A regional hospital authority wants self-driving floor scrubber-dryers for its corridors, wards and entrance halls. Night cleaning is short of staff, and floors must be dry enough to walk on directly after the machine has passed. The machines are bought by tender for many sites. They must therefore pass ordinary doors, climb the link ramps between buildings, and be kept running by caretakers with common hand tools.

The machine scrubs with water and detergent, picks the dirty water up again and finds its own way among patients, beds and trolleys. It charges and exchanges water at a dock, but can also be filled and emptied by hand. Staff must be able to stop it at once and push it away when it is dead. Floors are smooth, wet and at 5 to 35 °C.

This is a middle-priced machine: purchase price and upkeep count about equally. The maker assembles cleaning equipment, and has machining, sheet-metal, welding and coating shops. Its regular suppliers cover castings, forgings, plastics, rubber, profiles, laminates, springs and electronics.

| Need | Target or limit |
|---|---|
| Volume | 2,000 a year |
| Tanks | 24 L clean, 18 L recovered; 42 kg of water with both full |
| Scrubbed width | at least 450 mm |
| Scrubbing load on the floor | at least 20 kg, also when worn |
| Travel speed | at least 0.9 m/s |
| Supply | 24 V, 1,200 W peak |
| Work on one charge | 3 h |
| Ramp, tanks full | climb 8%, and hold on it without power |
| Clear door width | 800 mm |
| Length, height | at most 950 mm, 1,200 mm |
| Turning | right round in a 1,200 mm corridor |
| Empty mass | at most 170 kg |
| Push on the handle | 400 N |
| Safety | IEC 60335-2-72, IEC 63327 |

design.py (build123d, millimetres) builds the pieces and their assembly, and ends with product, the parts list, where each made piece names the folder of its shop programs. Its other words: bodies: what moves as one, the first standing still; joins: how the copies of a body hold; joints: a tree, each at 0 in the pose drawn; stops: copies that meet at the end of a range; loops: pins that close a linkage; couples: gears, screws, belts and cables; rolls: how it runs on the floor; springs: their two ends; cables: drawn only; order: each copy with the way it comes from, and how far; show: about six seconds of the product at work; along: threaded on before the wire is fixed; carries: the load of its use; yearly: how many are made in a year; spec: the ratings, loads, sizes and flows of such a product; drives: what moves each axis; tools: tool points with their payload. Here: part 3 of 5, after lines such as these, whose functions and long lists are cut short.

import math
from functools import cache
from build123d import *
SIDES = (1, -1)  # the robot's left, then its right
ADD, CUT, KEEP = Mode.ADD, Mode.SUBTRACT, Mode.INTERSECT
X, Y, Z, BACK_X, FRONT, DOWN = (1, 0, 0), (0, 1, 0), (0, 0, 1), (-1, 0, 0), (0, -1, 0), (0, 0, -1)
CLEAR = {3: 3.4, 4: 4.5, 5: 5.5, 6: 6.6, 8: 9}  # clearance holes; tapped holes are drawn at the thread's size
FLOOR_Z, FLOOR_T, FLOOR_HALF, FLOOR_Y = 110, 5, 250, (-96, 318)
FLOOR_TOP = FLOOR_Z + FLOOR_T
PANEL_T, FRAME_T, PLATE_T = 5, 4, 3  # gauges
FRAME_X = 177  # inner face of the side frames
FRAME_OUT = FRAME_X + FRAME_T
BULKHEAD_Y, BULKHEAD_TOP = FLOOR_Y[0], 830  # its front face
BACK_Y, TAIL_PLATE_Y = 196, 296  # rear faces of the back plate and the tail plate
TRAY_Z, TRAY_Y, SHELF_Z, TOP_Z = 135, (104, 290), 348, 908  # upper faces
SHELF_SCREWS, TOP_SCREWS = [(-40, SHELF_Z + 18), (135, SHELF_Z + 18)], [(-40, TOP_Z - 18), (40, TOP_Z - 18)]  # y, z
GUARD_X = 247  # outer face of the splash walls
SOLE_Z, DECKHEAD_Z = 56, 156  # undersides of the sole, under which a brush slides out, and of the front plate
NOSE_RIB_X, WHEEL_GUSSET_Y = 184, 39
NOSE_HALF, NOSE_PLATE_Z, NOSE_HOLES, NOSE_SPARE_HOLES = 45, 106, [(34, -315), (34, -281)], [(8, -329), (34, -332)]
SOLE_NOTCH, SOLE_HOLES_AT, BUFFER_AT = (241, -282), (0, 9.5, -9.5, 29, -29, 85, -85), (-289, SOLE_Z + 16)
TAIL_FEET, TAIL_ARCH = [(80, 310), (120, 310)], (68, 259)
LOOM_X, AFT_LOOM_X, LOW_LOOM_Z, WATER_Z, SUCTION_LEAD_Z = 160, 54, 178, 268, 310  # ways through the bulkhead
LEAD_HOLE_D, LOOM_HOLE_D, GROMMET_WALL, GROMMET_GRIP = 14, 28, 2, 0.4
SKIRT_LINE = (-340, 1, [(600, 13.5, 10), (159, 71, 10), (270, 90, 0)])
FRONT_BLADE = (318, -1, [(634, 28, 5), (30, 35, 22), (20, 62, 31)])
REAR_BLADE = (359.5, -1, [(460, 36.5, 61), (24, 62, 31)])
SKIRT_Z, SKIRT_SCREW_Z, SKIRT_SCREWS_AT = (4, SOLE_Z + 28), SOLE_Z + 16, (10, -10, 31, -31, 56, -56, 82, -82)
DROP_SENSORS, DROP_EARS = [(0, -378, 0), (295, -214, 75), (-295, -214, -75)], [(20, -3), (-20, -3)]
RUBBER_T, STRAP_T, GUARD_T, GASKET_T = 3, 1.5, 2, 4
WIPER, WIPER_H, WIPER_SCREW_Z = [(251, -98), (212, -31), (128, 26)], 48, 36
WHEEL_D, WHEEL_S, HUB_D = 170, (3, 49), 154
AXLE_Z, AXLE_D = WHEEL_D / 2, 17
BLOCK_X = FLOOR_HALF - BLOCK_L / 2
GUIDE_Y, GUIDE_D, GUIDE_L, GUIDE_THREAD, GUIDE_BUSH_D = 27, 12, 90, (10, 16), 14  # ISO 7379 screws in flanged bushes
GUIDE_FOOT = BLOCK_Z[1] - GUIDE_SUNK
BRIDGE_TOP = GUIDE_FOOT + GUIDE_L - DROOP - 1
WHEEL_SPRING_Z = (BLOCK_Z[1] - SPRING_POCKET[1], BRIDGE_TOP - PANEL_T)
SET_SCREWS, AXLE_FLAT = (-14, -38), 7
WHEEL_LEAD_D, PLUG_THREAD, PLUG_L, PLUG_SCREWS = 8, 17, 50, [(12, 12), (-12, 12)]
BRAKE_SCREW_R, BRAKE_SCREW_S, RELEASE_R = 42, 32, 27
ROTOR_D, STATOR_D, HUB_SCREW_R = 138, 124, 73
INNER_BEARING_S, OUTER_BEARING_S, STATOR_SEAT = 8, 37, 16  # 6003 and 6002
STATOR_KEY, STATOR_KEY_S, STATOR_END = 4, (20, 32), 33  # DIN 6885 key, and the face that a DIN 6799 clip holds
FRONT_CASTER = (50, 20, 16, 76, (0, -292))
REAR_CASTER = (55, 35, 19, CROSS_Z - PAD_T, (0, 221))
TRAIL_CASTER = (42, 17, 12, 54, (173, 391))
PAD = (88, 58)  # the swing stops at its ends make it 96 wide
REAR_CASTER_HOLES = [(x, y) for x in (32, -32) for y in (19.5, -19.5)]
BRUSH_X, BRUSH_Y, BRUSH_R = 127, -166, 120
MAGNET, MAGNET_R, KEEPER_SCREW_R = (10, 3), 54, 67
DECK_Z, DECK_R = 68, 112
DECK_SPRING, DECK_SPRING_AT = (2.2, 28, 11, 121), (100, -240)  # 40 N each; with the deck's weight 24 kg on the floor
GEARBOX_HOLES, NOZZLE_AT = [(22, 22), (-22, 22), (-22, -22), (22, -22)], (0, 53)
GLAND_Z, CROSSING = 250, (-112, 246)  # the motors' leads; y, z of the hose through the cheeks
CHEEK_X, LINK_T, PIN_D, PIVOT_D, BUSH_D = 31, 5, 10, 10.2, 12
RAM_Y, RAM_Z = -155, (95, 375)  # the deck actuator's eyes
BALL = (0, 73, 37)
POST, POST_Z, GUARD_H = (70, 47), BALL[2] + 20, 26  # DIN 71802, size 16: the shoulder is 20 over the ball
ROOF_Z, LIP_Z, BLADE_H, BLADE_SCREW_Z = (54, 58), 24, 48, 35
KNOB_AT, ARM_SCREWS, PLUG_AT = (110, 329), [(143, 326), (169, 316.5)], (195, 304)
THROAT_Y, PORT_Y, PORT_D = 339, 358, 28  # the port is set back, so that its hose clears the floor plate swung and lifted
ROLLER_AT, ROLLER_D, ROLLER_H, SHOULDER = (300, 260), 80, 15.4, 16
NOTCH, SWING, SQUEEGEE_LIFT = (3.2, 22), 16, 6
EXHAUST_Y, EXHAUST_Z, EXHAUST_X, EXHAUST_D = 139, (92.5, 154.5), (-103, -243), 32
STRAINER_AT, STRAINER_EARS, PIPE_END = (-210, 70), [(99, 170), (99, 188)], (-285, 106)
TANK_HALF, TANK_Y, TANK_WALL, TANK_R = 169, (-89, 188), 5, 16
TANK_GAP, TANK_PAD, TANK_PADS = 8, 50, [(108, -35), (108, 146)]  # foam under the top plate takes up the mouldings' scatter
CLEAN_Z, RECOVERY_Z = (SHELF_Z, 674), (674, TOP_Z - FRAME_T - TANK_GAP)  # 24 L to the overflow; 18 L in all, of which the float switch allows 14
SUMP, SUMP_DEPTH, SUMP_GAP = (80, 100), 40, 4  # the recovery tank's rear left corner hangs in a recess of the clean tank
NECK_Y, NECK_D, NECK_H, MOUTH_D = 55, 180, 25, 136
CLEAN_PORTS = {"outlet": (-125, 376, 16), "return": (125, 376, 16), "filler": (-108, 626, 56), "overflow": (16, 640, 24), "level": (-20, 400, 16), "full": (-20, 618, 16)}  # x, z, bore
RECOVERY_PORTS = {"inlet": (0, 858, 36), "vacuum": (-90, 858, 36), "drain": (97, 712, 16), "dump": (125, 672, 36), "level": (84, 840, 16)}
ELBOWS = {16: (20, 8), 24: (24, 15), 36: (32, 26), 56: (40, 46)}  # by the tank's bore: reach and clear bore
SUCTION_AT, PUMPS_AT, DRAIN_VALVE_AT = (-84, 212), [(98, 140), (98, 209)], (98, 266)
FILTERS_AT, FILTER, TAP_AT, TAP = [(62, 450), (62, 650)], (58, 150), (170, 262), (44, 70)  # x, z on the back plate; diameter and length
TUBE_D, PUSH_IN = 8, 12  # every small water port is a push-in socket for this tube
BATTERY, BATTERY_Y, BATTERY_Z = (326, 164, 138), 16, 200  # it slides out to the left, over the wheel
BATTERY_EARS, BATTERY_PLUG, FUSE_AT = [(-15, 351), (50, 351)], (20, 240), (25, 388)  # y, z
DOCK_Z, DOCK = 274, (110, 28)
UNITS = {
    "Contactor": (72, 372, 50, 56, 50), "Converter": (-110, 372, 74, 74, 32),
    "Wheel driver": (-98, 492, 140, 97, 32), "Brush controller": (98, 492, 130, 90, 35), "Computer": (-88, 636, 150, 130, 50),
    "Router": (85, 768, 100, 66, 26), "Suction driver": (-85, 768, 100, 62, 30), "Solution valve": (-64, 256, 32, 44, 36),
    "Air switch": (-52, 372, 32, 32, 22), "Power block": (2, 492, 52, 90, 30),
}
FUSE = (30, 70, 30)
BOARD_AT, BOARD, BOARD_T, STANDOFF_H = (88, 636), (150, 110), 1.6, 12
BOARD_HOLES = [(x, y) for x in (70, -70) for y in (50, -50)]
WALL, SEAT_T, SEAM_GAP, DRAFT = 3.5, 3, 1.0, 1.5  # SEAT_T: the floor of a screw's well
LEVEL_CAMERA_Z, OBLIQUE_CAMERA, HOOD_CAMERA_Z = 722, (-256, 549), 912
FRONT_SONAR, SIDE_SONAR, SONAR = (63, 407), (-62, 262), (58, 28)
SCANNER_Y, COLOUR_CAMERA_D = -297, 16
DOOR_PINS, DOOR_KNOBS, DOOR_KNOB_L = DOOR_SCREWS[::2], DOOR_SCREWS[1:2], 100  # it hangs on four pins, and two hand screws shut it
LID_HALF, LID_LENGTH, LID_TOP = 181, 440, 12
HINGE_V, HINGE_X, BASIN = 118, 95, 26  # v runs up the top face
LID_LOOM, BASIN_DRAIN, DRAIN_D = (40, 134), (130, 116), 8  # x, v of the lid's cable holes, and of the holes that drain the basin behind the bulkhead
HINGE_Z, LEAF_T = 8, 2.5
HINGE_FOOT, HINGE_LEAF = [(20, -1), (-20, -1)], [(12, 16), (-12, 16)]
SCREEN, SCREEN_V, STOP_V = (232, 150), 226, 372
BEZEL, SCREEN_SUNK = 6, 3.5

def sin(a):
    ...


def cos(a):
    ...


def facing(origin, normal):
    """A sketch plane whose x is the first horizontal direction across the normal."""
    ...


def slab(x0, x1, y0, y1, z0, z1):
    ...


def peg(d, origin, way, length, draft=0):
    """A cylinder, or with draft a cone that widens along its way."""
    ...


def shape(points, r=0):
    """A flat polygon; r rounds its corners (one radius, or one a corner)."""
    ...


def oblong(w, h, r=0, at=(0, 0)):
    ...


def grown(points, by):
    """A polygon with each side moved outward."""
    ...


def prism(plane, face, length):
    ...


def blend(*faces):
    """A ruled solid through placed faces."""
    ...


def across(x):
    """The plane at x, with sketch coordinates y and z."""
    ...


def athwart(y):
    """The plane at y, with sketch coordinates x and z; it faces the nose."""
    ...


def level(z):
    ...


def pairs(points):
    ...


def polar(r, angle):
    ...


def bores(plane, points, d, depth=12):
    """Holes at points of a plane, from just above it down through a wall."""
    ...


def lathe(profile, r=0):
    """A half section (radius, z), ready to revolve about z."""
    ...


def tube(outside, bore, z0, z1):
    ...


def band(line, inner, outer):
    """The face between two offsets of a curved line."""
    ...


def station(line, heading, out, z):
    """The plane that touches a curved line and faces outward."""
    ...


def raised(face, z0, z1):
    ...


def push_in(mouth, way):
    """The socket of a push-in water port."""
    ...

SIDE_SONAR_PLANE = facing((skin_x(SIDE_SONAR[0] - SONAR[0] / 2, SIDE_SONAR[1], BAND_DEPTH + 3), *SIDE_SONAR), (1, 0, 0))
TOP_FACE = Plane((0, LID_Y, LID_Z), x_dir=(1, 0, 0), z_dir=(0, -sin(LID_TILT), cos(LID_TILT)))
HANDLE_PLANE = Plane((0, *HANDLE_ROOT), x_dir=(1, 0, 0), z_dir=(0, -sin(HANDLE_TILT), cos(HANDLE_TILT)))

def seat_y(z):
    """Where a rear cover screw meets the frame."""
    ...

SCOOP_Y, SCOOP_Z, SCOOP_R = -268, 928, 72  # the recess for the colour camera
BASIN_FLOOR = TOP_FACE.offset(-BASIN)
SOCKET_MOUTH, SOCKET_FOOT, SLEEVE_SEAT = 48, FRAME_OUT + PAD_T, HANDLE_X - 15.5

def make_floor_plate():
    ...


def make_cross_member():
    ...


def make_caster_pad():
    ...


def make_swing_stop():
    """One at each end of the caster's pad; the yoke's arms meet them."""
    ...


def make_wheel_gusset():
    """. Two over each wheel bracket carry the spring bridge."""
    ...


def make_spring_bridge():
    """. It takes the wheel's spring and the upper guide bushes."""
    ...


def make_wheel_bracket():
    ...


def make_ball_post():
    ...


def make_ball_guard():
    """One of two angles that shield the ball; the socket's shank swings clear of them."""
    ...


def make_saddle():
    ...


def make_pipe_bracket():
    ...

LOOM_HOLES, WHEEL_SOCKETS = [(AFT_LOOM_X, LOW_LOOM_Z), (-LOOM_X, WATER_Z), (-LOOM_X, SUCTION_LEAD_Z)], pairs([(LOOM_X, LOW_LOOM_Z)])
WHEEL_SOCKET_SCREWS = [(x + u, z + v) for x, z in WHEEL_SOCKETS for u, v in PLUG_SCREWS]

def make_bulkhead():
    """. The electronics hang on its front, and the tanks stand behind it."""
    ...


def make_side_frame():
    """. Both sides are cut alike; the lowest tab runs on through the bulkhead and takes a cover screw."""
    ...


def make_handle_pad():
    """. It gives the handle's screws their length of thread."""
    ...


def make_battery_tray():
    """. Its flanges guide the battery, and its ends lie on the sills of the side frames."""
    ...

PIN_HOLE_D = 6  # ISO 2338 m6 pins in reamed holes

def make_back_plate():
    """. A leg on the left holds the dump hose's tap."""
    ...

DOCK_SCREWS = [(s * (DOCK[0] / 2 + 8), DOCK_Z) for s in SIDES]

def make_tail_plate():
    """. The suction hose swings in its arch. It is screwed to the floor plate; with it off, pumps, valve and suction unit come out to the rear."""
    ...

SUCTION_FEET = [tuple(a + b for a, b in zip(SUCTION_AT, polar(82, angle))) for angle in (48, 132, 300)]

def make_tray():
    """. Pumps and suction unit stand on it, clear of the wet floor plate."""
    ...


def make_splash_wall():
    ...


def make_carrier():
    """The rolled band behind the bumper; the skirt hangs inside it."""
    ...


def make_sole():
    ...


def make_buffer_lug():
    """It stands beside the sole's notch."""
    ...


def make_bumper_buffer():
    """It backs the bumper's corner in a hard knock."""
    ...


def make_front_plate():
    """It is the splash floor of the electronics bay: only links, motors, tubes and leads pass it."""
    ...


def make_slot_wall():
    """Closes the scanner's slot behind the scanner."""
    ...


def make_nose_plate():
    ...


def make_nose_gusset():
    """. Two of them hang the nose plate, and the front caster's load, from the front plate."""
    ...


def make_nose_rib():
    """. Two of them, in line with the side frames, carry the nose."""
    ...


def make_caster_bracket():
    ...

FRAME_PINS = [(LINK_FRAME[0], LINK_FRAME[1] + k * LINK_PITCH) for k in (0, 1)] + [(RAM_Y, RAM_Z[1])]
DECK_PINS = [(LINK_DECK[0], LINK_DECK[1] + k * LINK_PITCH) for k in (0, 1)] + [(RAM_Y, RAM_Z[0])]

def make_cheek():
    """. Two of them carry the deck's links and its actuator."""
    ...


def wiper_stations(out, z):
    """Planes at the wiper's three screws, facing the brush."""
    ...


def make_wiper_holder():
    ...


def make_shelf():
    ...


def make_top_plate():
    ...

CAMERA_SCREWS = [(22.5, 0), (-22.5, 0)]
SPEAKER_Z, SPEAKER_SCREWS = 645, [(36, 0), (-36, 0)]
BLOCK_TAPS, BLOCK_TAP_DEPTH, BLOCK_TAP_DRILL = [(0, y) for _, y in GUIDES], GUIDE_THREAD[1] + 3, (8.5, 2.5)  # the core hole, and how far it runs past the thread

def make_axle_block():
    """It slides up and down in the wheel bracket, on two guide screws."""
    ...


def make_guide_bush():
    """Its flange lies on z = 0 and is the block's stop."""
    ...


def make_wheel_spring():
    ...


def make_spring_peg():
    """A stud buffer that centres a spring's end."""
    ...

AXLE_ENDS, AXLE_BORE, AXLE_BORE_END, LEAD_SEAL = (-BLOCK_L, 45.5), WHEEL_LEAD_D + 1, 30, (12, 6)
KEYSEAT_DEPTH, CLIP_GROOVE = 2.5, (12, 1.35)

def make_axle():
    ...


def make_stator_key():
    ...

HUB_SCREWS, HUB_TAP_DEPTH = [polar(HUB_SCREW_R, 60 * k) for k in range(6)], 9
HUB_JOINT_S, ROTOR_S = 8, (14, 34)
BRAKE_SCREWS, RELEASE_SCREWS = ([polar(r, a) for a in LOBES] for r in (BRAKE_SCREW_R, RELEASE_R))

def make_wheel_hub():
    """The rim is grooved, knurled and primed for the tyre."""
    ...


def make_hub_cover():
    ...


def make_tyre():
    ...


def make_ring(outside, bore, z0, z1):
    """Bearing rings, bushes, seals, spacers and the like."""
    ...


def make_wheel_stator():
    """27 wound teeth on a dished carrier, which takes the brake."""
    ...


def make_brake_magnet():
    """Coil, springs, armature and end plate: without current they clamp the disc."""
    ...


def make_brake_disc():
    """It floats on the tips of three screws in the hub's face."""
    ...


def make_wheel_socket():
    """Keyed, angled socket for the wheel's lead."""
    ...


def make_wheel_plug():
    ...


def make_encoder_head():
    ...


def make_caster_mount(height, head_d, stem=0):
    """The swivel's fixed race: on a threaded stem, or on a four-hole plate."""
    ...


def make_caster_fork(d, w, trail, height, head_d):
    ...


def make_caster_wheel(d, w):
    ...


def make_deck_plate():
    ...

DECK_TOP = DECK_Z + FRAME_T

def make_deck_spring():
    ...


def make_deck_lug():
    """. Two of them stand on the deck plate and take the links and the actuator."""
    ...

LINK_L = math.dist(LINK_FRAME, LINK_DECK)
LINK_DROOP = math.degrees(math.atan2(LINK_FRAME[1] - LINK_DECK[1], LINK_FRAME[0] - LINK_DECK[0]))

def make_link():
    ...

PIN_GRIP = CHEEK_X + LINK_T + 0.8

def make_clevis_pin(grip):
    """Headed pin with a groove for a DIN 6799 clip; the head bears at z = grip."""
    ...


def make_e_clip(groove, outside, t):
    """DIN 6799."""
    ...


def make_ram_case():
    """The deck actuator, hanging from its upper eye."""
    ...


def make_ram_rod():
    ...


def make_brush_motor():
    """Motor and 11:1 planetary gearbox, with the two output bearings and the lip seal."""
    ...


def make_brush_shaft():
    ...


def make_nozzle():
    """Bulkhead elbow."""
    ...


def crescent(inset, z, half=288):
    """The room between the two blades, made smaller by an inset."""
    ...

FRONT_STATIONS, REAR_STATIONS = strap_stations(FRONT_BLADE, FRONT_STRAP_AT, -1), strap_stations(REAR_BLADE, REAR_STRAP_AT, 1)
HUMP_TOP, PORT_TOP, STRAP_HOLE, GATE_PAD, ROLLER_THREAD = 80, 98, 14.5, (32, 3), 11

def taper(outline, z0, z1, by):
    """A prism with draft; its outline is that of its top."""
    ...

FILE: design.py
def squeegee_pockets():
    """They keep the wall even at the tips and in the large bosses."""
    tips = [taper([(s * x, y) for x, y in ((241, 275.5), (272, 260.5), (274.5, 265), (241, 286))], BLADE_H + 1, ROOF_Z[1], 0.5) for s in SIDES]
    return tips + [peg(6.2, (x, y, ROOF_Z[1]), DOWN, 10, -3) for x, y in pairs([KNOB_AT, PLUG_AT])] + [peg(4.4, (x, y, ROOF_Z[1]), DOWN, 8, -3) for x, y in pairs([ROLLER_AT])]


def throat():
    """Cored from below, it meets the port's bore, which is cored from above."""
    outline = lambda z, less: level(z) * oblong(PORT_D + 1.4 - 2 * less, PORT_D - 2 * less, [12 - less, 12 - less, 3, 3], (0, THROAT_Y))
    return blend(outline(ROOF_Z[0] - 1, 0), outline(HUMP_TOP - 4, 0.6))


def cast_squeegee():
    low, top = ROOF_Z
    x, y = ROLLER_AT
    ear = [(244, 268), (288, 240), (x + 20, 240), (x + 20, 296), (x - 22, 296), (244, 288)]
    rib = [(x - 18, 296), (x + 20, 296), (x + 20, 276), (x + 16, 276), (x + 16, 292), (x - 18, 292)]
    hump = lambda z, less: level(z) * oblong(PORT_D + 9 - 2 * less, PORT_Y - THROAT_Y + PORT_D + 8 - 2 * less, [15.5 - less] * 2 + [18 - less] * 2, (0, (PORT_Y + THROAT_Y) / 2))
    with BuildPart() as p:
        add(blend(crescent(0.4, LIP_Z, 287), crescent(-0.6, top)))
        add(blend(crescent(3.6, LIP_Z - 1, 239), crescent(4.8, low, 237)), mode=CUT)
        add([prism(athwart(320), shape([(s * 243, 0), (s * 244.5, BLADE_H - 3), (s * 300, BLADE_H - 3), (s * 300, 0)]), 100) for s in SIDES], mode=CUT)  # the tips only roof the blades
        for s in SIDES:
            add([taper([(s * u, v) for u, v in ear], BLADE_H + 4, top, 0.3), taper([(s * u, v) for u, v in grown(rib, -0.5)], 34, top - 2, 0.8)])
        pads = [plane.offset(-9.5).origin for plane in FRONT_STATIONS + REAR_STATIONS]
        add([peg(7.5, (at.X, at.Y, LIP_Z + 4), Z, low - LIP_Z - 3, 1.5) for at in pads])  # behind the strap screws
        add([peg(d, (u, v, low - 9), Z, 10, 2) for points, d in (([KNOB_AT, PLUG_AT], 13), (ARM_SCREWS, 9)) for u, v in pairs(points)])
        add([peg(11.5, (u, v, top - ROLLER_THREAD), Z, 6, 2) for u, v in pairs([ROLLER_AT])])
        add(blend(hump(low, 0.3), hump(top, 0), hump(HUMP_TOP, 0.6)))
        add(slab(-GATE_PAD[0] / 2, GATE_PAD[0] / 2, PORT_Y, PORT_Y + PORT_D / 2 + 5, top - GATE_PAD[1], top))
        add(peg(PORT_D + 5, (0, PORT_Y, HUMP_TOP), Z, PORT_TOP - HUMP_TOP, -1))
        add([throat(), peg(PORT_D - 2, (0, PORT_Y, top), Z, PORT_TOP - top, 1), *squeegee_pockets()], mode=CUT)
    return p.part


def make_squeegee_body():
    top = level(ROOF_Z[1])
    with BuildPart() as p:
        add(cast_squeegee())
        add([*bores(top, pairs([KNOB_AT]), 8, 14), *bores(top, pairs([ROLLER_AT]), 6, 14), *bores(top, pairs(ARM_SCREWS), 5, 14)], mode=CUT)
        add([hole for plane in FRONT_STATIONS + REAR_STATIONS for hole in bores(plane, [(0, 0)], 4, STRAP_HOLE)], mode=CUT)
    return p.part


def blade_layer(line, low, high, z0, z1, stations):
    with BuildPart() as p:
        add(raised(band(line, low, high), z0, z1))
        add([hole for plane in stations for hole in bores(plane, [(0, 0)], CLEAR[4], 6)], mode=CUT)
    return p.part


def make_front_blade():
    with BuildPart() as p:
        add(blade_layer(FRONT_BLADE, -RUBBER_T / 2, RUBBER_T / 2, 0, BLADE_H, FRONT_STATIONS))
        add([prism(station(FRONT_BLADE, 3.4 * k, -4, 0), oblong(2 * NOTCH[1], NOTCH[0]), 8) for k in range(-2, 3)], mode=CUT)  # notches let water and air in
    return p.part


def make_rear_blade():
    return blade_layer(REAR_BLADE, -RUBBER_T / 2, RUBBER_T / 2, 0, BLADE_H, REAR_STATIONS)


def main_arc(line, last):
    """A blade's middle arc as far as a heading, with short straight ends."""
    return line[0], line[1], [(line[2][0][0], last, 6)]


def make_front_strap():
    return blade_layer(main_arc(FRONT_BLADE, 26), -RUBBER_T / 2 - STRAP_T, -RUBBER_T / 2, LIP_Z, BLADE_H - 2, FRONT_STATIONS)


def make_rear_strap():
    return blade_layer(main_arc(REAR_BLADE, 36), RUBBER_T / 2, RUBBER_T / 2 + STRAP_T, LIP_Z, BLADE_H - 2, REAR_STATIONS)


def make_caster_arm():
    x, y = TRAIL_CASTER[4]
    with BuildPart() as p:
        with BuildSketch(level(-FRAME_T / 2)):
            add(shape([(131, 322), (184.5, 298), (184.5, y + 12), (164, y + 12), (150, 357)], [5, 5, 9, 9, 0]))
            with Locations(*ARM_SCREWS):
                Circle(CLEAR[5] / 2, mode=CUT)
            with Locations((x, y)):
                Circle(8 / 2, mode=CUT)
        extrude(amount=FRAME_T)
    return p.part


def make_roller():
    r, h = ROLLER_D / 2, ROLLER_H
    half = [(4.17, h / 2), (8, h / 2), (8.4, 2), (r - 5, 2), (r - 4.5, h / 2), (r - 0.1, h / 2)]
    with BuildPart() as p:
        revolve(lathe([(4.12, 0), *half, (r, 0), *((a, -b) for a, b in half[::-1])], [0] * 6 + [2.5, 0, 2.5] + [0] * 5), Axis.Z)
    return p.part


def make_shoulder_screw(d, length, size, thread_l):
    """ISO 7379; the shoulder stands on z = 0."""
    r, (head, h, key) = d / 2 - 0.02, {8: (13, 5.5, 4), 12: (18, 9, 6)}[d]
    with BuildPart() as p:
        revolve(lathe([(0, -thread_l), (0.4 * size, -thread_l), (size / 2, 0.1 * size - thread_l), (size / 2, 0), (r, 0), (r, length), (head / 2, length), (head / 2, length + h), (0, length + h)]), Axis.Z)
        extrude(level(length + 0.4 * h) * hexagon(key), h, Z, mode=CUT)
    return p.part


def make_knob():
    with BuildPart() as p:
        add([peg(8, (0, 0, 0), DOWN, 16), peg(15, (0, 0, 0), Z, 5), peg(32, (0, 0, 5), Z, 9)])
        add([peg(11, (*polar(18, 60 * k), 5), Z, 9) for k in range(6)], mode=CUT)
    return p.part


def make_winch_case():
    """The squeegee's lift actuator, standing over the rope."""
    with BuildPart() as p:
        extrude(oblong(30, 76, 8), 4, Z)
        add([peg(28, (0, 0, 0), Z, 130), prism(level(125), oblong(68, 34, 14, (17, 0)), 28), peg(30, (34, 0, 65), Z, 62)])
        add([peg(12.1, (0, 0, 0), Z, 110), *bores(level(4), [(0, 30), (0, -30)], CLEAR[5])], mode=CUT)
    return p.part


def make_winch_rod():
    with BuildPart() as p:
        add(peg(12, (0, 0, -32), Z, 110))
        add(peg(3, (-7, 0, -27), X, 14), mode=CUT)
    return p.part


# ================================================================ tanks
@cache
def tank_form(heights, depth, neck):
    """The tank with the neck has the sump; the other has the recess for it."""
    (low, high), (front, back) = heights, TANK_Y
    rib = lambda origin, way, length: peg(2 * (22 + depth), origin, way, length)
    gap = 0 if neck else SUMP_GAP
    with BuildPart() as p:
        add(slab(-TANK_HALF, TANK_HALF, front, back, low, high))
        add(slab(SUMP[0] - gap, TANK_HALF, SUMP[1] - gap, back, RECOVERY_Z[0] - SUMP_DEPTH - gap, RECOVERY_Z[0]), mode=ADD if neck else CUT)
        fillet(p.edges(), TANK_R)
        if depth:
            offset(amount=-depth)
        add([rib((s * (TANK_HALF + 16), y, low - 1), Z, high - low + 2) for s in SIDES for y in (-20, 60)], mode=CUT)
        add([rib((x, y, low - 1), Z, high - low + 2) for x in (48, -48) for y in (front - 16, back + 16)], mode=CUT)
        if neck:
            r, z = NECK_D / 2 - depth, high - depth
            collar = lathe([(0, z - 6), (r + 18, z - 6), (r + 18, z), (r, z), (r, z + NECK_H), (0, z + NECK_H)], [0, 0, 0, 6 + depth, 10 - depth, 0])
            add(Pos(0, NECK_Y) * Solid.revolve(collar, 360, Axis.Z))
    return p.solid()


def port_holes(ports):
    return [peg(d, (x, TANK_Y[1] + 1, z), FRONT, TANK_WALL + 3) for x, z, d in ports.values()]


def make_clean_tank():
    with BuildPart() as p:
        add(tank_form(CLEAN_Z, 0, False))
        add(tank_form(CLEAN_Z, TANK_WALL, False), mode=CUT)
        add(port_holes(CLEAN_PORTS), mode=CUT)
    return p.part


NECK_TOP = RECOVERY_Z[1] + NECK_H


def make_recovery_tank():
    with BuildPart() as p:
        add(tank_form(RECOVERY_Z, 0, True))
        add(tank_form(RECOVERY_Z, TANK_WALL, True), mode=CUT)
        add([*port_holes(RECOVERY_PORTS), *bores(level(NECK_TOP), [(0, NECK_Y)], MOUTH_D)], mode=CUT)
    return p.part


def make_tank_pad():
    """12 thick; drawn as the tank squeezes it, by a third."""
    with BuildPart() as p:
        extrude(oblong(TANK_PAD, TANK_PAD, 3), TANK_GAP, DOWN)
    return p.part


def make_tank_gasket():
    """Closed-cell foam; the vacuum squeezes it by about 30%."""
    with BuildPart() as p:
        revolve(tube(NECK_D - 17, MOUTH_D + 13, 0, GASKET_T), Axis.Z)
    return p.part


def make_tank_cover():
    """The vacuum draws it down on its gasket."""
    r = NECK_D / 2
    with BuildPart() as p:
        revolve(lathe([(0, GASKET_T), (r + 0.6, GASKET_T), (r + 1.2, -12), (r + 4, -12), (r + 3.6, 7), (0, 7)], [0, 1, 0, 0, 3, 0]), Axis.Z)
        add(blend(level(6) * oblong(90, 3.2, 1.5), level(22) * oblong(76, 2.4, 1.1)))
    return p.part


def make_basket():
    """Wire mesh, the first of the four filter stages; the inlet's spout blows in through its window."""
    r = MOUTH_D / 2
    with BuildPart() as p:
        revolve(lathe([(0, -130), (r - 12, -130), (r - 1, 0), (r + 6, 0), (r + 6, 1.5), (r - 2.2, 1.5), (r - 13.2, -128.8), (0, -128.8)]), Axis.Z)
        add(prism(athwart(r + 2), oblong(70, 46, 8, (0, RECOVERY_PORTS["inlet"][1] - NECK_TOP)), 30), mode=CUT)
    return p.part


ELBOW_STEM = TANK_WALL + 14


def make_grommet(hole, wall, flange=2, squeeze=0):
    """Rubber, larger than its hole."""
    r, bore = (hole + GROMMET_GRIP) / 2, hole / 2 - GROMMET_WALL - squeeze / 2
    with BuildPart() as p:
        revolve(lathe([(bore, -wall), (r - 0.7, -wall), (r, 0.5 - wall), (r, 0), (hole / 2 + flange, 0), (hole / 2 + flange, 2), (bore, 2)]), Axis.Z)
    return p.part


def make_elbow(hole):
    """Push-in tank elbow; the tank's wall is z = 0, and its hose tail points to -y."""
    d, (reach, bore) = hole - 2 * GROMMET_WALL, ELBOWS[hole]
    with BuildPart() as p:
        add([peg(d, (0, 0, -ELBOW_STEM), Z, ELBOW_STEM + reach), peg(hole + 4, (0, 0, 2), Z, 2), Pos(0, 0, reach) * Solid.make_sphere(hole / 2 + 1), peg(d, (0, 0, reach), FRONT, hole + 6)])
        add([peg(bore, (0, 0, -ELBOW_STEM), Z, ELBOW_STEM + reach), peg(bore, (0, bore / 2, reach), FRONT, 2 * hole + 6)], mode=CUT)
    return p.part


FILLER_D, FILLER_H, FILLER_THREAD, FILLER_INLET = CLEAN_PORTS["filler"][2] - 2 * GROMMET_WALL, 74, 12, (38, 30)


def make_filler():
    """Push-in filler neck, mouth up (+y). The dock's tube enters its side above the overflow, so that an air gap remains."""
    hole = CLEAN_PORTS["filler"][2]
    (reach, bore), (x, y) = ELBOWS[hole], FILLER_INLET
    with BuildPart() as p:
        add([peg(FILLER_D, (0, 0, -ELBOW_STEM), Z, ELBOW_STEM + reach), peg(hole + 4, (0, 0, 2), Z, 2), Pos(0, 0, reach) * Solid.make_sphere(hole / 2 + 1), peg(FILLER_D, (0, 0, reach), Y, FILLER_H)])
        add([peg(12, (0, y + 18, reach), X, x), peg(14, (x, y, reach), Y, 26)])
        add([peg(bore, (0, 0, -ELBOW_STEM), Z, ELBOW_STEM + reach), peg(bore - 1, (0, 0, reach), Y, FILLER_H), Pos(0, 0, reach) * Solid.make_sphere(bore / 2 + 1)], mode=CUT)
        add([push_in((x, y, reach), Y), peg(7, (x, y, reach), Y, 22), peg(6, (0, y + 18, reach), X, x)], mode=CUT)
    return p.part


def make_filler_cap():
    r = FILLER_D / 2
    with BuildPart() as p:
        revolve(lathe([(1, 0), (r, 0), (r, -FILLER_THREAD), (r + 4, -FILLER_THREAD), (r + 4, 4), (1, 4)], [0, 0, 0, 0, 2, 0]), Axis.Z)
    return p.part


def make_spout():
    """It screws onto the inlet elbow and ends just short of the basket, which lifts out past it."""
    with BuildPart() as p:
        revolve(lathe([(16, -TANK_WALL - 0.5), (19, -TANK_WALL - 0.5), (19, -68), (14, -68), (14, -ELBOW_STEM - 2), (16, -ELBOW_STEM - 2)]), Axis.Z)
    return p.part


def make_float_switch():
    with BuildPart() as p:
        add([peg(12, (0, 0, -10), Z, 23), peg(22, (0, 0, 2), Z, 2), peg(6, (0, 0, -10), DOWN, 14), peg(15, (0, 0, -24), DOWN, 40)])
    return p.part


def make_float_valve():
    """It is screwed onto the vacuum elbow and draws its air from under the roof, 26 mm over the level at which the float switch stops the work.
    Should the water rise further, the float in the cage below swings a flap shut."""
    with BuildPart() as p:
        add([peg(46, (0, 0, -TANK_WALL - 0.5), DOWN, 64), peg(40, (0, 0, -46), FRONT, 60)])
        add([peg(32, (0, 0, -TANK_WALL), DOWN, 61), peg(32, (0, -24, -46), FRONT, 33)], mode=CUT)
        add([*(slab(-30, 30, 8, 30, z, z + 12) for z in (-65, -51, -37)), *(slab(-30, 30, y, y + 6, -52, -40) for y in (-54, -44, -34))], mode=CUT)
    return p.part

# ================================================================ water and air
def make_suction_unit():
    """Two-stage bypass motor in its sound housing: inlet on top, outlet low at the side."""
    y, z = EXHAUST_Y - SUCTION_AT[1], EXHAUST_Z[1] - TRAY_Z
    feet = [(u - SUCTION_AT[0], v - SUCTION_AT[1]) for u, v in SUCTION_FEET]
    with BuildPart() as p:
        revolve(lathe([(0, 0), (73, 0), (73, 62), (66, 66), (66, 160), (0, 160)], [0, 0, 0, 0, 12, 0]), Axis.Z)
        add([peg(32, (0, 20, 160), Z, 22), slab(-42, 10, y - 16, -40, 0, 40), peg(EXHAUST_D - 6.6, (-40, y, z), BACK_X, 42), *(peg(22, (u, v, 0), Z, 4) for u, v in feet)])
        add([peg(26, (0, 20, 30), Z, 160), peg(20, (-5, y, z), BACK_X, 90), peg(20, (-5, y, z), Y, 100), peg(26, (0, 20, 12), Z, 20), *bores(level(4), feet, CLEAR[5], 5)], mode=CUT)
    return p.part


def make_exhaust_hose():
    """Corrugated hose, from the suction unit round the floor plate's edge and through the saddle."""
    (low, high), (end, turn) = EXHAUST_Z, EXHAUST_X
    start, r = SUCTION_AT[0] - 62, (high - low) / 2
    with BuildPart() as p:
        with BuildLine(Plane.XZ) as path:
            Line((start, high), (turn, high))
            ThreePointArc((turn, high), (turn - r, low + r), (turn, low))
            Line((turn, low), (end, low))
        with BuildSketch(Plane((start, 0, high), z_dir=X)):
            Circle(EXHAUST_D / 2 - 2)
            Circle(EXHAUST_D / 2 - 3.5, mode=CUT)
        sweep(path=path.wire())
        places = [facing((x, 0, low), X) for x in range(-157, -126, 7)] + [Plane((turn - r * sin(a), 0, low + r - r * cos(a)), z_dir=(cos(a), 0, -sin(a))) for a in range(10, 180, 16)]
        add([plane * Solid.revolve(tube(EXHAUST_D, EXHAUST_D - 5, -1.4, 1.4), 360, Axis.Z) for plane in places])
        add(facing((end, 0, low), BACK_X) * Solid.revolve(tube(EXHAUST_D, EXHAUST_D - 5, 0, 22), 360, Axis.Z))
    return p.part


STRAINER_Z, PIPE_Z, PIPE_HEADING, PIPE_STEM = 104, 95, 155, 16


def make_hose_clip():
    """Worm-drive clip."""
    bore = EXHAUST_D - 4.2
    with BuildPart() as p:
        revolve(tube(bore + 1.6, bore, 0, 9), Axis.Z)
        add(slab(-6, 6, bore / 2 + 0.3, bore / 2 + 6, 0, 9))
    return p.part


def make_strainer():
    x, y = STRAINER_AT
    with BuildPart() as p:
        revolve(lathe([(5, STRAINER_Z), (17, STRAINER_Z), (17, STRAINER_Z + 4), (21.5, STRAINER_Z + 6), (21.5, 214), (6, 214), (6, 226), (4, 226), (4, 210), (18.5, 210), (18.5, STRAINER_Z + 12), (5, STRAINER_Z + 12)]), Axis.Z)
        add([slab(20, -FRAME_OUT - x, -10, 10, 162, 196), slab(-FRAME_OUT - x - 3, -FRAME_OUT - x, -10, 40, 162, 196)])
        add(bores(across(-FRAME_OUT - x), [(u - y, z) for u, z in STRAINER_EARS], CLEAR[5], 4), mode=CUT)
    return p.part


def make_pipe_elbow(size, stem, d, length):
    """Push-in elbow with a threaded stem upward; the pipe leaves along x. The longer stem has a second socket."""
    with BuildPart() as p:
        add([slab(-size / 2, size / 2, -size / 2, size / 2, -size / 2, stem), peg(d, (0, 0, stem), Z, length), peg(size - 3.5, (0, 0, 0), X, size), peg(size - 2, (size - 3, 0, 0), X, 7)])
        add([peg(5, (0, 0, -2), Z, 40), peg(4.5, (0, 0, 0), X, 40), push_in((size + 4, 0, 0), BACK_X)], mode=CUT)
        if length > PUSH_IN:
            add(push_in((0, 0, stem + length), DOWN), mode=CUT)
    return p.part


def make_pump():
    """Diaphragm pump on rubber feet."""
    feet = [(s * 42, s * 26) for s in SIDES]
    with BuildPart() as p:
        extrude(oblong(104, 66, 6), 4, Z)
        add([peg(40, (-50, 0, 34), X, 66), prism(across(16), oblong(50, 54, 9, (0, 34)), 18), slab(-30, 30, -12, 12, 3, 16), *(peg(14, (25, s * 13, 58), Z, 18) for s in SIDES)])
        add([*bores(level(4), feet, CLEAR[5], 5), *(hole for s in SIDES for hole in (peg(6, (25, s * 13, 40), Z, 40), push_in((25, s * 13, 76), DOWN)))], mode=CUT)
    return p.part


def make_drain_valve():
    """Three-way valve: powered, the recovery tank's water goes to the filters."""
    with BuildPart() as p:
        extrude(oblong(78, 30, 5), 4, Z)
        add([prism(level(3), oblong(50, 42, 6), 47), slab(-24, 24, -13, 13, 50, 72), *(peg(14, (x, 0, 72), Z, 14) for x in (-16, 0, 16))])
        add([*bores(level(4), [(32, 0), (-32, 0)], CLEAR[5], 5), peg(8, (-20, 0, 60), X, 40), *(hole for x in (-16, 0, 16) for hole in (peg(6, (x, 0, 60), Z, 30), push_in((x, 0, 86), DOWN)))], mode=CUT)
    return p.part


FILTER_END, CLIP_RISE = FILTER[1] / 2 + 14, 7


def make_filter():
    """Sealed in-line cartridge."""
    r, half = FILTER[0] / 2, FILTER[1] / 2
    end = [(TUBE_D / 2, FILTER_END), (8, FILTER_END), (8, half), (r, half)]
    hollow = [(r - 3, half - 3), (3, half - 3), (3, FILTER_END - PUSH_IN), (TUBE_D / 2, FILTER_END - PUSH_IN)]
    with BuildPart() as p:
        revolve(lathe([*end, *((a, -b) for a, b in [*end[::-1], *hollow[::-1]]), *hollow], [0, 0, 0, 6, 6]), Axis.Z)
    return p.part


def make_clip(d):
    """Spring clip for a round body whose axis runs along y."""
    r, z = d / 2, d / 2 + CLIP_RISE
    with BuildPart() as p:
        add([peg(d + 5, (0, -8, z), Y, 16), slab(-9, 9, -8, 8, 0, CLIP_RISE + 1)])
        add([peg(d, (0, -9, z), Y, 18), slab(0.5 - r, r - 0.5, -9, 9, z, z + d), slab(-d, d, -9, 9, z + 9, z + d), peg(CLEAR[5], (0, 0, 0), Z, 9), peg(10.5, (0, 0, 4), Z, 9)], mode=CUT)
    return p.part


def make_dump_tap():
    """At the end of the dump hose."""
    r, half = TAP[0] / 2, TAP[1] / 2
    with BuildPart() as p:
        revolve(lathe([(13, half + 20), (16, half + 20), (16, half), (r, half - 5), (r, -20), (16, -25), (16, -half), (13, -half)]), Axis.Z)
        add([peg(14, (0, r - 2, 19), Y, 8), slab(-22, 7, r + 4, r + 9, 14, 24)])
    return p.part


# ================================================================ electrics and sensors
POLE_THREAD, POLE_L, PLUG_BODY = 36, 14, (56, 52, 17, 43)  # the plug's hood: width, height, and from and to


def make_battery():
    """Its flange lies on z = 0, against the left side frame."""
    length, w, h = BATTERY
    middle = BATTERY_Z + h / 2
    local = lambda points: [(y - BATTERY_Y, z - middle) for y, z in points]
    with BuildPart() as p:
        extrude(oblong(w, h, 6), length, DOWN)
        add([prism(Plane.XY, face, 2) for face in (oblong(w, h, 6), *(oblong(22, 40, 5, (u, v - 11)) for u, v in local(BATTERY_EARS)))])
        add([peg(POLE_THREAD, (*local([BATTERY_PLUG])[0], 2), Z, POLE_L), slab(-55, 55, 44, 54, 2, 32) - slab(-45, 45, 40, 60, 0, 24)])
        add(bores(level(2), local(BATTERY_EARS), CLEAR[5], 3), mode=CUT)
    return p.part


def make_battery_plug():
    """Unscrewed, it isolates the battery.."""
    w, h, near, far = PLUG_BODY
    with BuildPart() as p:
        add([peg(POLE_THREAD + 8, (0, 0, 4), Z, near - 4), prism(level(near), oblong(w, h, 6), far - near)])
        add(peg(POLE_THREAD, (0, 0, 2), Z, POLE_L), mode=CUT)
    return p.part


def make_unit(name):
    """A boxed unit with two ears, a keyed socket on its face, and fins where it runs warm."""
    w, h, depth = FUSE if name == "Fuse" else UNITS[name][2:]
    with BuildPart() as p:
        extrude(oblong(w, h, 4), depth, Z)
        extrude(oblong(min(w, 60) - 8, h + 24, 3), 2, Z)
        add(bores(level(2), [(0, s * (h / 2 + 6)) for s in SIDES], CLEAR[4], 3), mode=CUT)
        if w > 70:
            add([slab(x - 2.5, x + 2.5, 26 - h / 2, h / 2, depth - 6, depth) for x in range(-10 * (w // 20 - 1), w // 2 - 5, 10)], mode=CUT)
        add(slab(8 - w / 2, w / 2 - 8, 5 - h / 2, 19 - h / 2, depth, depth + 6))
        if name == "Solution valve":
            add([push_in((s * w / 2, z - UNITS[name][1], BULKHEAD_Y - CROSSING[0]), (-s, 0, 0)) for s, z in ((1, CROSSING[1]), (-1, CROSSING[1]), (-1, WATER_Z))], mode=CUT)
    return p.part


def make_io_board():
    with BuildPart() as p:
        with BuildSketch():
            Rectangle(*BOARD)
            with Locations(*BOARD_HOLES):
                Circle(3.2 / 2, mode=CUT)
        extrude(amount=BOARD_T)
    return p.part


SCANNER_Z = NOSE_PLATE_Z + FRAME_T


def make_scanner():
    holes = [(x, y - SCANNER_Y) for x, y in pairs(NOSE_HOLES)]
    with BuildPart() as p:
        extrude(oblong(80, 58, 4), 8, Z)
        extrude(oblong(60, 58, 8), 55, Z)
        revolve(lathe([(0, 55), (28, 55), (25, 85), (0, 85)], [0, 0, 3, 0]), Axis.Z)
        add(bores(level(8), holes, 4, 9), mode=CUT)
    return p.part


def make_depth_camera():
    """Its back lies on z = 0."""
    with BuildPart() as p:
        extrude(oblong(90, 24, 11), 22, Z)
        add([*(peg(9, (x, 0, 21), Z, 1) for x in (-30, -12, 8, 30)), *(peg(3, (x, y, 0), Z, 6) for x, y in CAMERA_SCREWS)], mode=CUT)
    return p.part


def make_colour_camera():
    with BuildPart() as p:
        revolve(lathe([(0, 1), (5, 1), (6, 2), (10, 2), (10, 0), (7.95, 0), (7.95, -24), (0, -24)]), Axis.Z)
    return p.part


def make_sonar():
    """Two transducers in an oval bezel, stuck into its pocket by a foam gasket."""
    w, h = SONAR
    with BuildPart() as p:
        extrude(oblong(w, h, h / 2 - 0.5), 6, Z)
        extrude(oblong(w - 11, h - 9, 9), 12, DOWN)
        add([peg(16, (s * 14, 0, 4.5), Z, 2) for s in SIDES], mode=CUT)
    return p.part


def make_drop_sensor():
    with BuildPart() as p:
        add([peg(18, (0, 0, 0), DOWN, 10), prism(level(-2), oblong(50, 11, 2, (0, DROP_EARS[0][1])), 2)])
        add([peg(13, (0, 0, -10), Z, 1), *bores(level(0), DROP_EARS, CLEAR[4], 4)], mode=CUT)
    return p.part


def make_nose_socket():
    """Rubber conduit end; the carrier's outer face is z = 0."""
    r = 8 + GROMMET_GRIP / 2
    with BuildPart() as p:
        revolve(lathe([(4, 6), (10, 6), (10, 0), (r, 0), (r, -9), (7.5, -10), (4, -10)]), Axis.Z)
    return p.part


def make_speaker():
    with BuildPart() as p:
        add([peg(56, (0, 0, 0), Z, 10), peg(34, (0, 0, 10), Z, 14), prism(Plane.XY, oblong(86, 16, 5), 2)])
        add(bores(level(2), SPEAKER_SCREWS, CLEAR[4], 3), mode=CUT)
    return p.part


def make_dock_port():
    """Two charging contacts and the water couplings."""
    with BuildPart() as p:
        extrude(oblong(*DOCK, 6), 24, Z)
        extrude(oblong(DOCK[0] + 30, 16, 4), 3, Z)
        add([slab(s * 5, s * 27, -9, 9, 24, 26) for s in SIDES])
        add([*(hole for s in SIDES for hole in (peg(6, (s * 40, 0, 0), Z, 25), push_in((s * 40, 0, 0), Z))), *bores(level(3), [(x, 0) for x, _ in DOCK_SCREWS], CLEAR[5], 4)], mode=CUT)
    return p.part


def make_screen():
    (w, h), glass = SCREEN, LID_TOP - SCREEN_SUNK
    with BuildPart() as p:
        extrude(level(glass - 3) * oblong(w + 10, h + 10, 6), 14, DOWN)
        extrude(level(glass) * oblong(w - 0.8, h - 0.8, 6), 3, DOWN)
    return p.part


def make_button(d, head, rise, body):
    """A panel switch; the panel's face is z = 0."""
    with BuildPart() as p:
        revolve(lathe([(0, rise), (head / 2, rise), (head / 2, rise * 0.45), (d / 2 - 1, rise * 0.4), (d / 2 - 1, 1.5), (d / 2 + 2, 1.5), (d / 2 + 2, 0), (d / 2, 0), (d / 2, -12), (d / 2 - 1, -12), (d / 2 - 1, -body), (0, -body)], [0, rise / 5] + [0] * 10), Axis.Z)
    return p.part


def make_lamp():
    with BuildPart() as p:
        extrude(level(-8) * oblong(15.8, 6.8, 2.9), 8, Z)
        extrude(oblong(18, 9, 4), 1, Z)
    return p.part


def make_hinge_foot():
    """Friction hinge, about its axis x."""
    z = -BASIN - HINGE_Z
    with BuildPart() as p:
        add([slab(-26, 26, -6.5, 5, z, z + LEAF_T), slab(-6, 6, -4, 2, z, 0), peg(8.4, (-6, 0, 0), X, 12), peg(5, (-14, 0, 0), X, 28)])
        add(bores(level(z + LEAF_T), HINGE_FOOT, 3.9, 4), mode=CUT)
    return p.part


def make_hinge_leaf():
    z = -HINGE_Z - LEAF_T
    with BuildPart() as p:
        add([*(peg(8.4, (s * 6.2, 0, 0), (s, 0, 0), 8) for s in SIDES), *(slab(s * 6.2, s * 14.2, 0, y, z, top) for s in SIDES for y, top in ((4, 0), (10, -HINGE_Z))), slab(-18, 18, 8, 22, z, -HINGE_Z)])
        add([peg(5.05, (-15, 0, 0), X, 30), *bores(level(-HINGE_Z), HINGE_LEAF, 3.9, 4)], mode=CUT)
    return p.part


# ================================================================ standard fasteners
def hexagon(flats):
    return shape([polar(flats / 2 / cos(30), 60 * k) for k in range(6)])


def make_screw(name):
    """ISO 4762 cap, ISO 7380 button, ISO 4026 set and pan-head tapping screws, by their names."""
    kind, size = name.split()
    d, length = (float(v) for v in size.lstrip("M").split("x"))
    tip = [(0, -length), (0.38 * d, -length), (d / 2, 0.12 * d - length), (d / 2, 0)]
    key = {3: 2.5, 4: 3, 5: 4, 6: 5, 8: 6}.get(d, 2.5)
    if kind == "ISO4762":
        r, h = {3: 5.5, 4: 7, 5: 8.5, 6: 10}[d] / 2, d
        head = [(r, 0), (r, 0.9 * h), (0.9 * r, h)]
    elif kind == "ISO7380":
        r, h, key = {3: 5.7, 4: 7.6, 5: 9.5, 6: 10.5}[d] / 2, 0.55 * d, 0.8 * key
        head = [(r, 0), (r, 0.15 * h), (0.9 * r, 0.4 * h), (0.42 * r, h)]
    elif kind == "TAPPING":
        r, h = 0.95 * d, 0.83 * d
        tip[1:3], head = [(0.1 * d, -length), (d / 2, 0.8 * d - length)], [(r, 0), (r, 0.58 * h), (0.65 * r, h)]
    else:
        h, head, key = 0, [], d / 2
    with BuildPart() as p:
        revolve(lathe([*tip, *head, (0, h)]), Axis.Z)
        extrude(level(h) * hexagon(key), 0.4 * d, DOWN, mode=CUT)
    return p.part


def make_nut(d, flats, height):
    with BuildPart() as p:
        extrude(hexagon(flats), height, Z)
        add(peg(d, (0, 0, 0), Z, height), mode=CUT)
    return p.part


def make_door_pin():
    """ISO 2338."""
    r = PIN_HOLE_D / 2
    with BuildPart() as p:
        revolve(lathe([(0, 0), (r - 0.6, 0), (r, 0.6), (r, 11.4), (r - 0.6, 12), (0, 12)]), Axis.Z)
    return p.part


def make_door_screw():
    """Its shank reaches down the door's well."""
    top = DOOR_KNOB_L
    with BuildPart() as p:
        revolve(lathe([(0, -8), (2, -8), (2.5, -7.5), (2.5, 0), (4.75, 0), (4.75, top), (12, top), (12, top + 9), (0, top + 9)], [0] * 7 + [2, 0]), Axis.Z)
    return p.part


def make_magnet():
    with BuildPart() as p:
        add(peg(MAGNET[0], (0, 0, 0), Z, MAGNET[1]))
    return p.part


# ================================================================ places
def seat(point, way):
    """The place of a screw whose head bears at a point and faces a way."""
    return facing(tuple(point), tuple(way)).location


def seats(plane, points, flip=False):
    return [seat(plane.from_local_coords(at), -plane.z_dir if flip else plane.z_dir) for at in points]


def side_seats(x, points):
    return [seat((s * x, y, z), (s, 0, 0)) for s in SIDES for y, z in points]


def rear_seats(points):
    return [seat((x, seat_y(z) + SEAT_T, z), Y) for x, z in pairs(points)]


def port(ports, name):
    x, z, _ = ports[name]
    return seat((x, TANK_Y[1], z), Y) * Rot(0, 0, 180)


HERE, OVER = Location(), Rot(180, 0, 0)
TURNED = [Rot(0, 0, 90 - 90 * s) for s in SIDES]  # left as drawn, right turned about z
FLIPPED = [Rot(0, 90 - 90 * s, 0) for s in SIDES]  # left as drawn, right turned over
WHEELS = [turn * Pos(FLOOR_HALF, 0, AXLE_Z) * Rot(0, 90, 0) for turn in TURNED]
BRUSHES = [Pos(s * BRUSH_X, BRUSH_Y) for s in SIDES]
TRAILERS = [Pos(x, y) for x, y in pairs([TRAIL_CASTER[4]])]
CHEEKS = [Pos(CHEEK_X - LINK_T, 0), Pos(-CHEEK_X, 0)]
LINK_X = (CHEEK_X + 0.4, -CHEEK_X - 0.4 - LINK_T)
LINKS = [Plane((x, y, z), x_dir=(0, cos(LINK_DROOP), sin(LINK_DROOP)), z_dir=X).location for y, z in DECK_PINS[:2] for x in LINK_X]
LINK_PINS = [seat((0, y, z), X) for y, z in FRAME_PINS[:2] + DECK_PINS[:2]]
RAM_PINS, RAM_GRIP = [seat((0, y, z), X) for y, z in (FRAME_PINS[2], DECK_PINS[2])], CHEEK_X + 0.6
TOW = Plane((0, 0, BALL[2]), x_dir=Z, z_dir=Y).location
LID, HINGES = TOP_FACE.location, [TOP_FACE.location * Pos(s * HINGE_X, HINGE_V, HINGE_Z) for s in SIDES]
WIPER_SEATS = [flip * plane.location for flip in FLIPPED for plane in wiper_stations(RUBBER_T / 2 + STRAP_T, 0)]
SKIRT_SEATS = [station(SKIRT_LINE, h, -RUBBER_T - STRAP_T - 0.03, SKIRT_SCREW_Z).location * OVER for h in SKIRT_SCREWS_AT]
BOARD_PLACE = seat((BOARD_AT[0], BULKHEAD_Y + FRAME_T - STANDOFF_H, BOARD_AT[1]), FRONT)
UNIT_PLACES = {name: seat((x, BULKHEAD_Y, z), FRONT) for name, (x, z, *_) in UNITS.items()}
UNIT_PLACES["Fuse"] = seat((FRAME_OUT, *FUSE_AT), X) * Rot(0, 0, 90)
BATTERY_PLACE = seat((FRAME_OUT, BATTERY_Y, BATTERY_Z + BATTERY[2] / 2), X)
SOCKET_PLACES = seats(athwart(BULKHEAD_Y), WHEEL_SOCKETS)
BLOCKS = [turn * Pos(BLOCK_X, 0) for turn in TURNED]
AIR_PORTS = [port(RECOVERY_PORTS, name) for name in ("inlet", "vacuum")]
LEVEL_PORTS = [port(CLEAN_PORTS, "level"), port(CLEAN_PORTS, "full"), port(RECOVERY_PORTS, "level")]
WATER_PORTS = [port(CLEAN_PORTS, "outlet"), port(CLEAN_PORTS, "return"), port(RECOVERY_PORTS, "drain")]
FILLER, OVERFLOW, DUMP = port(CLEAN_PORTS, "filler"), port(CLEAN_PORTS, "overflow"), port(RECOVERY_PORTS, "dump")
FILTER_Y, TAP_Y = (BACK_Y + CLIP_RISE + d / 2 for d, _ in (FILTER, TAP))
LEAD_GROMMETS = [*side_seats(CHEEK_X, [CROSSING]), *seats(BASIN_FLOOR, pairs([LID_LOOM]))]
DECK_SPRINGS = pairs([DECK_SPRING_AT])
SIDE_SONARS = [SIDE_SONAR_PLANE.location, Pos(-2 * SIDE_SONAR_PLANE.origin.X, 0, 0) * SIDE_SONAR_PLANE.location * Rot(0, 180, 0)]
HOOD_CAMERA = seat((0, SCOOP_Y + math.sqrt(SCOOP_R**2 - (SCOOP_Z - HOOD_CAMERA_Z + 10) ** 2) - 0.2, HOOD_CAMERA_Z), FRONT)


def caster_wheel_place(caster):
    d, _, trail, _, _ = caster
    return seat((0, trail, d / 2), X)


def each(places, piece):
    return [place * piece for place in places]


def on_each(places, more):
    return [a * b for a in places for b in more]


if __name__ == "__main__":
    assembly = Compound(children=[
        HERE * make_floor_plate(),  # Floor plate-1
        HERE * make_cross_member(),  # Cross member-1
        Pos(*REAR_CASTER[4], REAR_CASTER[3]) * make_caster_pad(),  # Caster pad-1
        *each(TURNED, make_wheel_bracket()),  # Wheel bracket
        Pos(0, BALL[1]) * make_ball_post(),  # Ball post-1
        *each([Pos(0, BALL[1], POST_Z - GUARD_H / 2) * flip for flip in FLIPPED], make_ball_guard()),  # Ball guard
        *each([Pos(*REAR_CASTER[4]) * turn * Pos(PAD[0] / 2, 0) for turn in TURNED], make_swing_stop()),  # Swing stop
        *each(on_each(TURNED, [Pos(0, WHEEL_GUSSET_Y), Pos(0, -WHEEL_GUSSET_Y - PANEL_T)]), make_wheel_gusset()),  # Wheel gusset
        *each(TURNED, make_spring_bridge()),  # Spring bridge
        Pos(0, EXHAUST_Y) * make_saddle(),  # Saddle-1
        HERE * make_pipe_bracket(),  # Pipe bracket-1
        HERE * make_tray(),  # Tray-1
        HERE * make_bulkhead(),  # Bulkhead-1
        *each([Pos(FRAME_X, 0), Pos(-FRAME_OUT, 0)], make_side_frame()),  # Side frame
        *each([HANDLE_PLANE.location * Pos(x, 0) for x in (FRAME_OUT, -SOCKET_FOOT)], make_handle_pad()),  # Handle pad
        HERE * make_battery_tray(),  # Battery tray-1
        HERE * make_back_plate(),  # Back plate-1
        HERE * make_tail_plate(),  # Tail plate-1
        *each(seats(level(FLOOR_TOP + FRAME_T), pairs(TAIL_FEET)), make_screw("ISO4762 M5x10")),  # Tail screw
        *each([Pos(GUARD_X - PANEL_T, 0), Pos(-GUARD_X, 0)], make_splash_wall()),  # Splash wall
        HERE * make_carrier(),  # Carrier-1
        HERE * make_sole(),  # Sole-1
        *each([Pos(SOLE_NOTCH[0] - FRAME_T, 0), Pos(-SOLE_NOTCH[0], 0)], make_buffer_lug()),  # Buffer lug
        *each(side_seats(SOLE_NOTCH[0], [BUFFER_AT]), make_bumper_buffer()),  # Bumper buffer
        HERE * make_front_plate(),  # Front plate-1
        HERE * make_slot_wall(),  # Slot wall-1
        HERE * make_nose_plate(),  # Nose plate-1
        *each([Pos(NOSE_HALF, 0), Pos(-NOSE_HALF - FRAME_T, 0)], make_nose_gusset()),  # Nose gusset
        *each([Pos(NOSE_RIB_X, 0), Pos(-NOSE_RIB_X - FRAME_T, 0)], make_nose_rib()),  # Nose rib
        Pos(*FRONT_CASTER[4]) * make_caster_bracket(),  # Caster bracket-1
        *each(CHEEKS, make_cheek()),  # Cheek
        *each([Pos(0, 0, WIPER_SCREW_Z) * flip for flip in FLIPPED], make_wiper_holder()),  # Wiper holder
        HERE * make_shelf(),  # Shelf-1
        HERE * make_top_plate(),  # Top plate-1
        *each(side_seats(FRAME_OUT, SHELF_SCREWS) + side_seats(FRAME_OUT, TOP_SCREWS), make_screw("ISO7380 M5x10")),  # Frame screw
        *each([Pos(x, y, TOP_Z - FRAME_T) for x, y in pairs(TANK_PADS)], make_tank_pad()),  # Tank pad

        *each(BLOCKS, make_axle_block()),  # Axle block
        *each(WHEELS, make_axle()),  # Axle
        *each(on_each(WHEELS, [seat((0, AXLE_FLAT + 16, s), Y) for s in SET_SCREWS]), make_screw("ISO4026 M8x16")),  # Axle set screw
        *each(WHEELS, make_ring(LEAD_SEAL[0] + 2 * GROMMET_GRIP, WHEEL_LEAD_D, AXLE_ENDS[0], AXLE_ENDS[0] + LEAD_SEAL[1])),  # Lead seal
        *each(on_each(BLOCKS, seats(level(GUIDE_FOOT), BLOCK_TAPS)), make_shoulder_screw(GUIDE_D, GUIDE_L, *GUIDE_THREAD)),  # Guide screw
        *each(on_each(BLOCKS, seats(level(FLOOR_Z), BLOCK_TAPS, True)) + on_each(BLOCKS, seats(level(BRIDGE_TOP), BLOCK_TAPS)), make_guide_bush()),  # Guide bush
        *each(on_each(BLOCKS, [Pos(0, 0, WHEEL_SPRING_Z[0])]), make_wheel_spring()),  # Wheel spring
        *each(on_each(BLOCKS, [Pos(0, 0, WHEEL_SPRING_Z[1]) * OVER]) + seats(level(DECKHEAD_Z), DECK_SPRINGS, True) + seats(level(DECK_TOP), DECK_SPRINGS), make_spring_peg()),  # Spring peg
        *each(WHEELS, make_wheel_stator()),  # Wheel stator
        *each(WHEELS, make_stator_key()),  # Stator key
        *each(on_each(WHEELS, [Pos(0, 0, STATOR_END + 0.02)]), make_e_clip(CLIP_GROOVE[0], 23, 1.3)),  # Stator clip
        *each(WHEELS, make_encoder_head()),  # Encoder head
        *each(WHEELS, make_brake_magnet()),  # Brake magnet
        *each(WHEELS, make_brake_disc()),  # Brake disc
        *each(on_each(WHEELS, seats(level(BRAKE_SCREW_S), BRAKE_SCREWS)), make_screw("ISO4762 M4x16")),  # Brake screw
        *each(on_each(WHEELS, seats(level(WHEEL_S[1]), RELEASE_SCREWS)), make_screw("ISO7380 M5x12")),  # Release screw
        *each(on_each(WHEELS, [Pos(0, 0, INNER_BEARING_S)]), make_ring(22.8, AXLE_D, 0, 10)),  # Inboard bearing inner
        *each(on_each(WHEELS, [Pos(0, 0, INNER_BEARING_S)]), make_ring(35, 23.3, 0, 10)),  # Inboard bearing outer
        *each(on_each(WHEELS, [Pos(0, 0, OUTER_BEARING_S)]), make_ring(20.4, 15, 0, 9)),  # Outboard bearing inner
        *each(on_each(WHEELS, [Pos(0, 0, OUTER_BEARING_S)]), make_ring(32, 20.9, 0, 9)),  # Outboard bearing outer
        *each(WHEELS, make_wheel_hub()),  # Wheel hub
        *each(WHEELS, make_hub_cover()),  # Hub cover
        *each(WHEELS, make_tyre()),  # Tyre
        *each(WHEELS, make_ring(ROTOR_D - 0.06, STATOR_D + 1.4, *ROTOR_S)),  # Wheel rotor
        *each(WHEELS, make_ring(62, 46.06, 13, 17)),  # Encoder ring
        *each(WHEELS, make_ring(30.2, 19.6, WHEEL_S[0], WHEEL_S[0] + 4)),  # Wheel seal
        *each(on_each(WHEELS, seats(level(WHEEL_S[0]), HUB_SCREWS, True)), make_screw("ISO7380 M4x12")),  # Hub screw
        *each(SOCKET_PLACES, make_wheel_socket()),  # Wheel socket
        *each(SOCKET_PLACES, make_wheel_plug()),  # Wheel plug
        *each(seats(athwart(BULKHEAD_Y - 2), WHEEL_SOCKET_SCREWS), make_screw("ISO7380 M4x6")),  # Socket screw

        Pos(*FRONT_CASTER[4]) * make_caster_mount(FRONT_CASTER[3], 34, 12),  # Front caster stem-1
        Pos(*FRONT_CASTER[4]) * make_caster_fork(*FRONT_CASTER[:4], 34),  # Front caster fork-1
        Pos(*FRONT_CASTER[4]) * caster_wheel_place(FRONT_CASTER) * make_caster_wheel(*FRONT_CASTER[:2]),  # Front caster wheel-1
        Pos(*REAR_CASTER[4]) * make_caster_mount(REAR_CASTER[3], 44),  # Rear caster plate-1
        Pos(*REAR_CASTER[4]) * make_caster_fork(*REAR_CASTER[:4], 44),  # Rear caster fork-1
        Pos(*REAR_CASTER[4]) * caster_wheel_place(REAR_CASTER) * make_caster_wheel(*REAR_CASTER[:2]),  # Rear caster wheel-1
        *each(on_each([Pos(*REAR_CASTER[4])], seats(level(REAR_CASTER[3] - 2.5), REAR_CASTER_HOLES, True)), make_screw("ISO4762 M6x10")),  # Caster screw

        Pos(0, BRUSH_Y) * make_deck_plate(),  # Deck plate-1
        *each(CHEEKS, make_deck_lug()),  # Deck lug
        *each([Pos(x, y, DECK_TOP) for x, y in DECK_SPRINGS], make_deck_spring()),  # Deck spring
        *each(LINKS, make_link()),  # Link
        *each(on_each(LINKS, [HERE, Pos(LINK_L, 0)]), make_ring(BUSH_D + 0.08, PIN_D, 0, LINK_T)),  # Link bush
        *each(LINK_PINS, make_clevis_pin(PIN_GRIP)),  # Link pin
        *each(RAM_PINS, make_clevis_pin(RAM_GRIP)),  # Actuator pin
        *each([p * Pos(0, 0, -PIN_GRIP - 1.02) for p in LINK_PINS] + [p * Pos(0, 0, -RAM_GRIP - 1.02) for p in RAM_PINS], make_e_clip(8, 16, 1)),  # Pin clip

        *each(on_each(RAM_PINS, [HERE, OVER]), make_ring(16, PIN_D + 0.2, 8.2, 25.8)),  # Eye spacer
        Pos(0, RAM_Y, RAM_Z[1]) * make_ram_case(),  # Deck actuator-1
        Pos(0, RAM_Y, RAM_Z[0]) * make_ram_rod(),  # Deck actuator rod-1
        *each([place * turn for place, turn in zip(BRUSHES, TURNED)], make_brush_motor()),  # Brush motor
        *each(BRUSHES, make_brush_shaft()),  # Brush shaft
        *each(on_each(BRUSHES, seats(level(DECK_Z), GEARBOX_HOLES, True)), make_screw("ISO7380 M5x12")),  # Gearbox screw
        *each(on_each(BRUSHES, [Pos(*NOZZLE_AT)]), make_nozzle()),  # Nozzle
        *each(on_each(BRUSHES, [Pos(*NOZZLE_AT, DECK_TOP)]), make_nut(12, 17, 4)),  # Nozzle nut
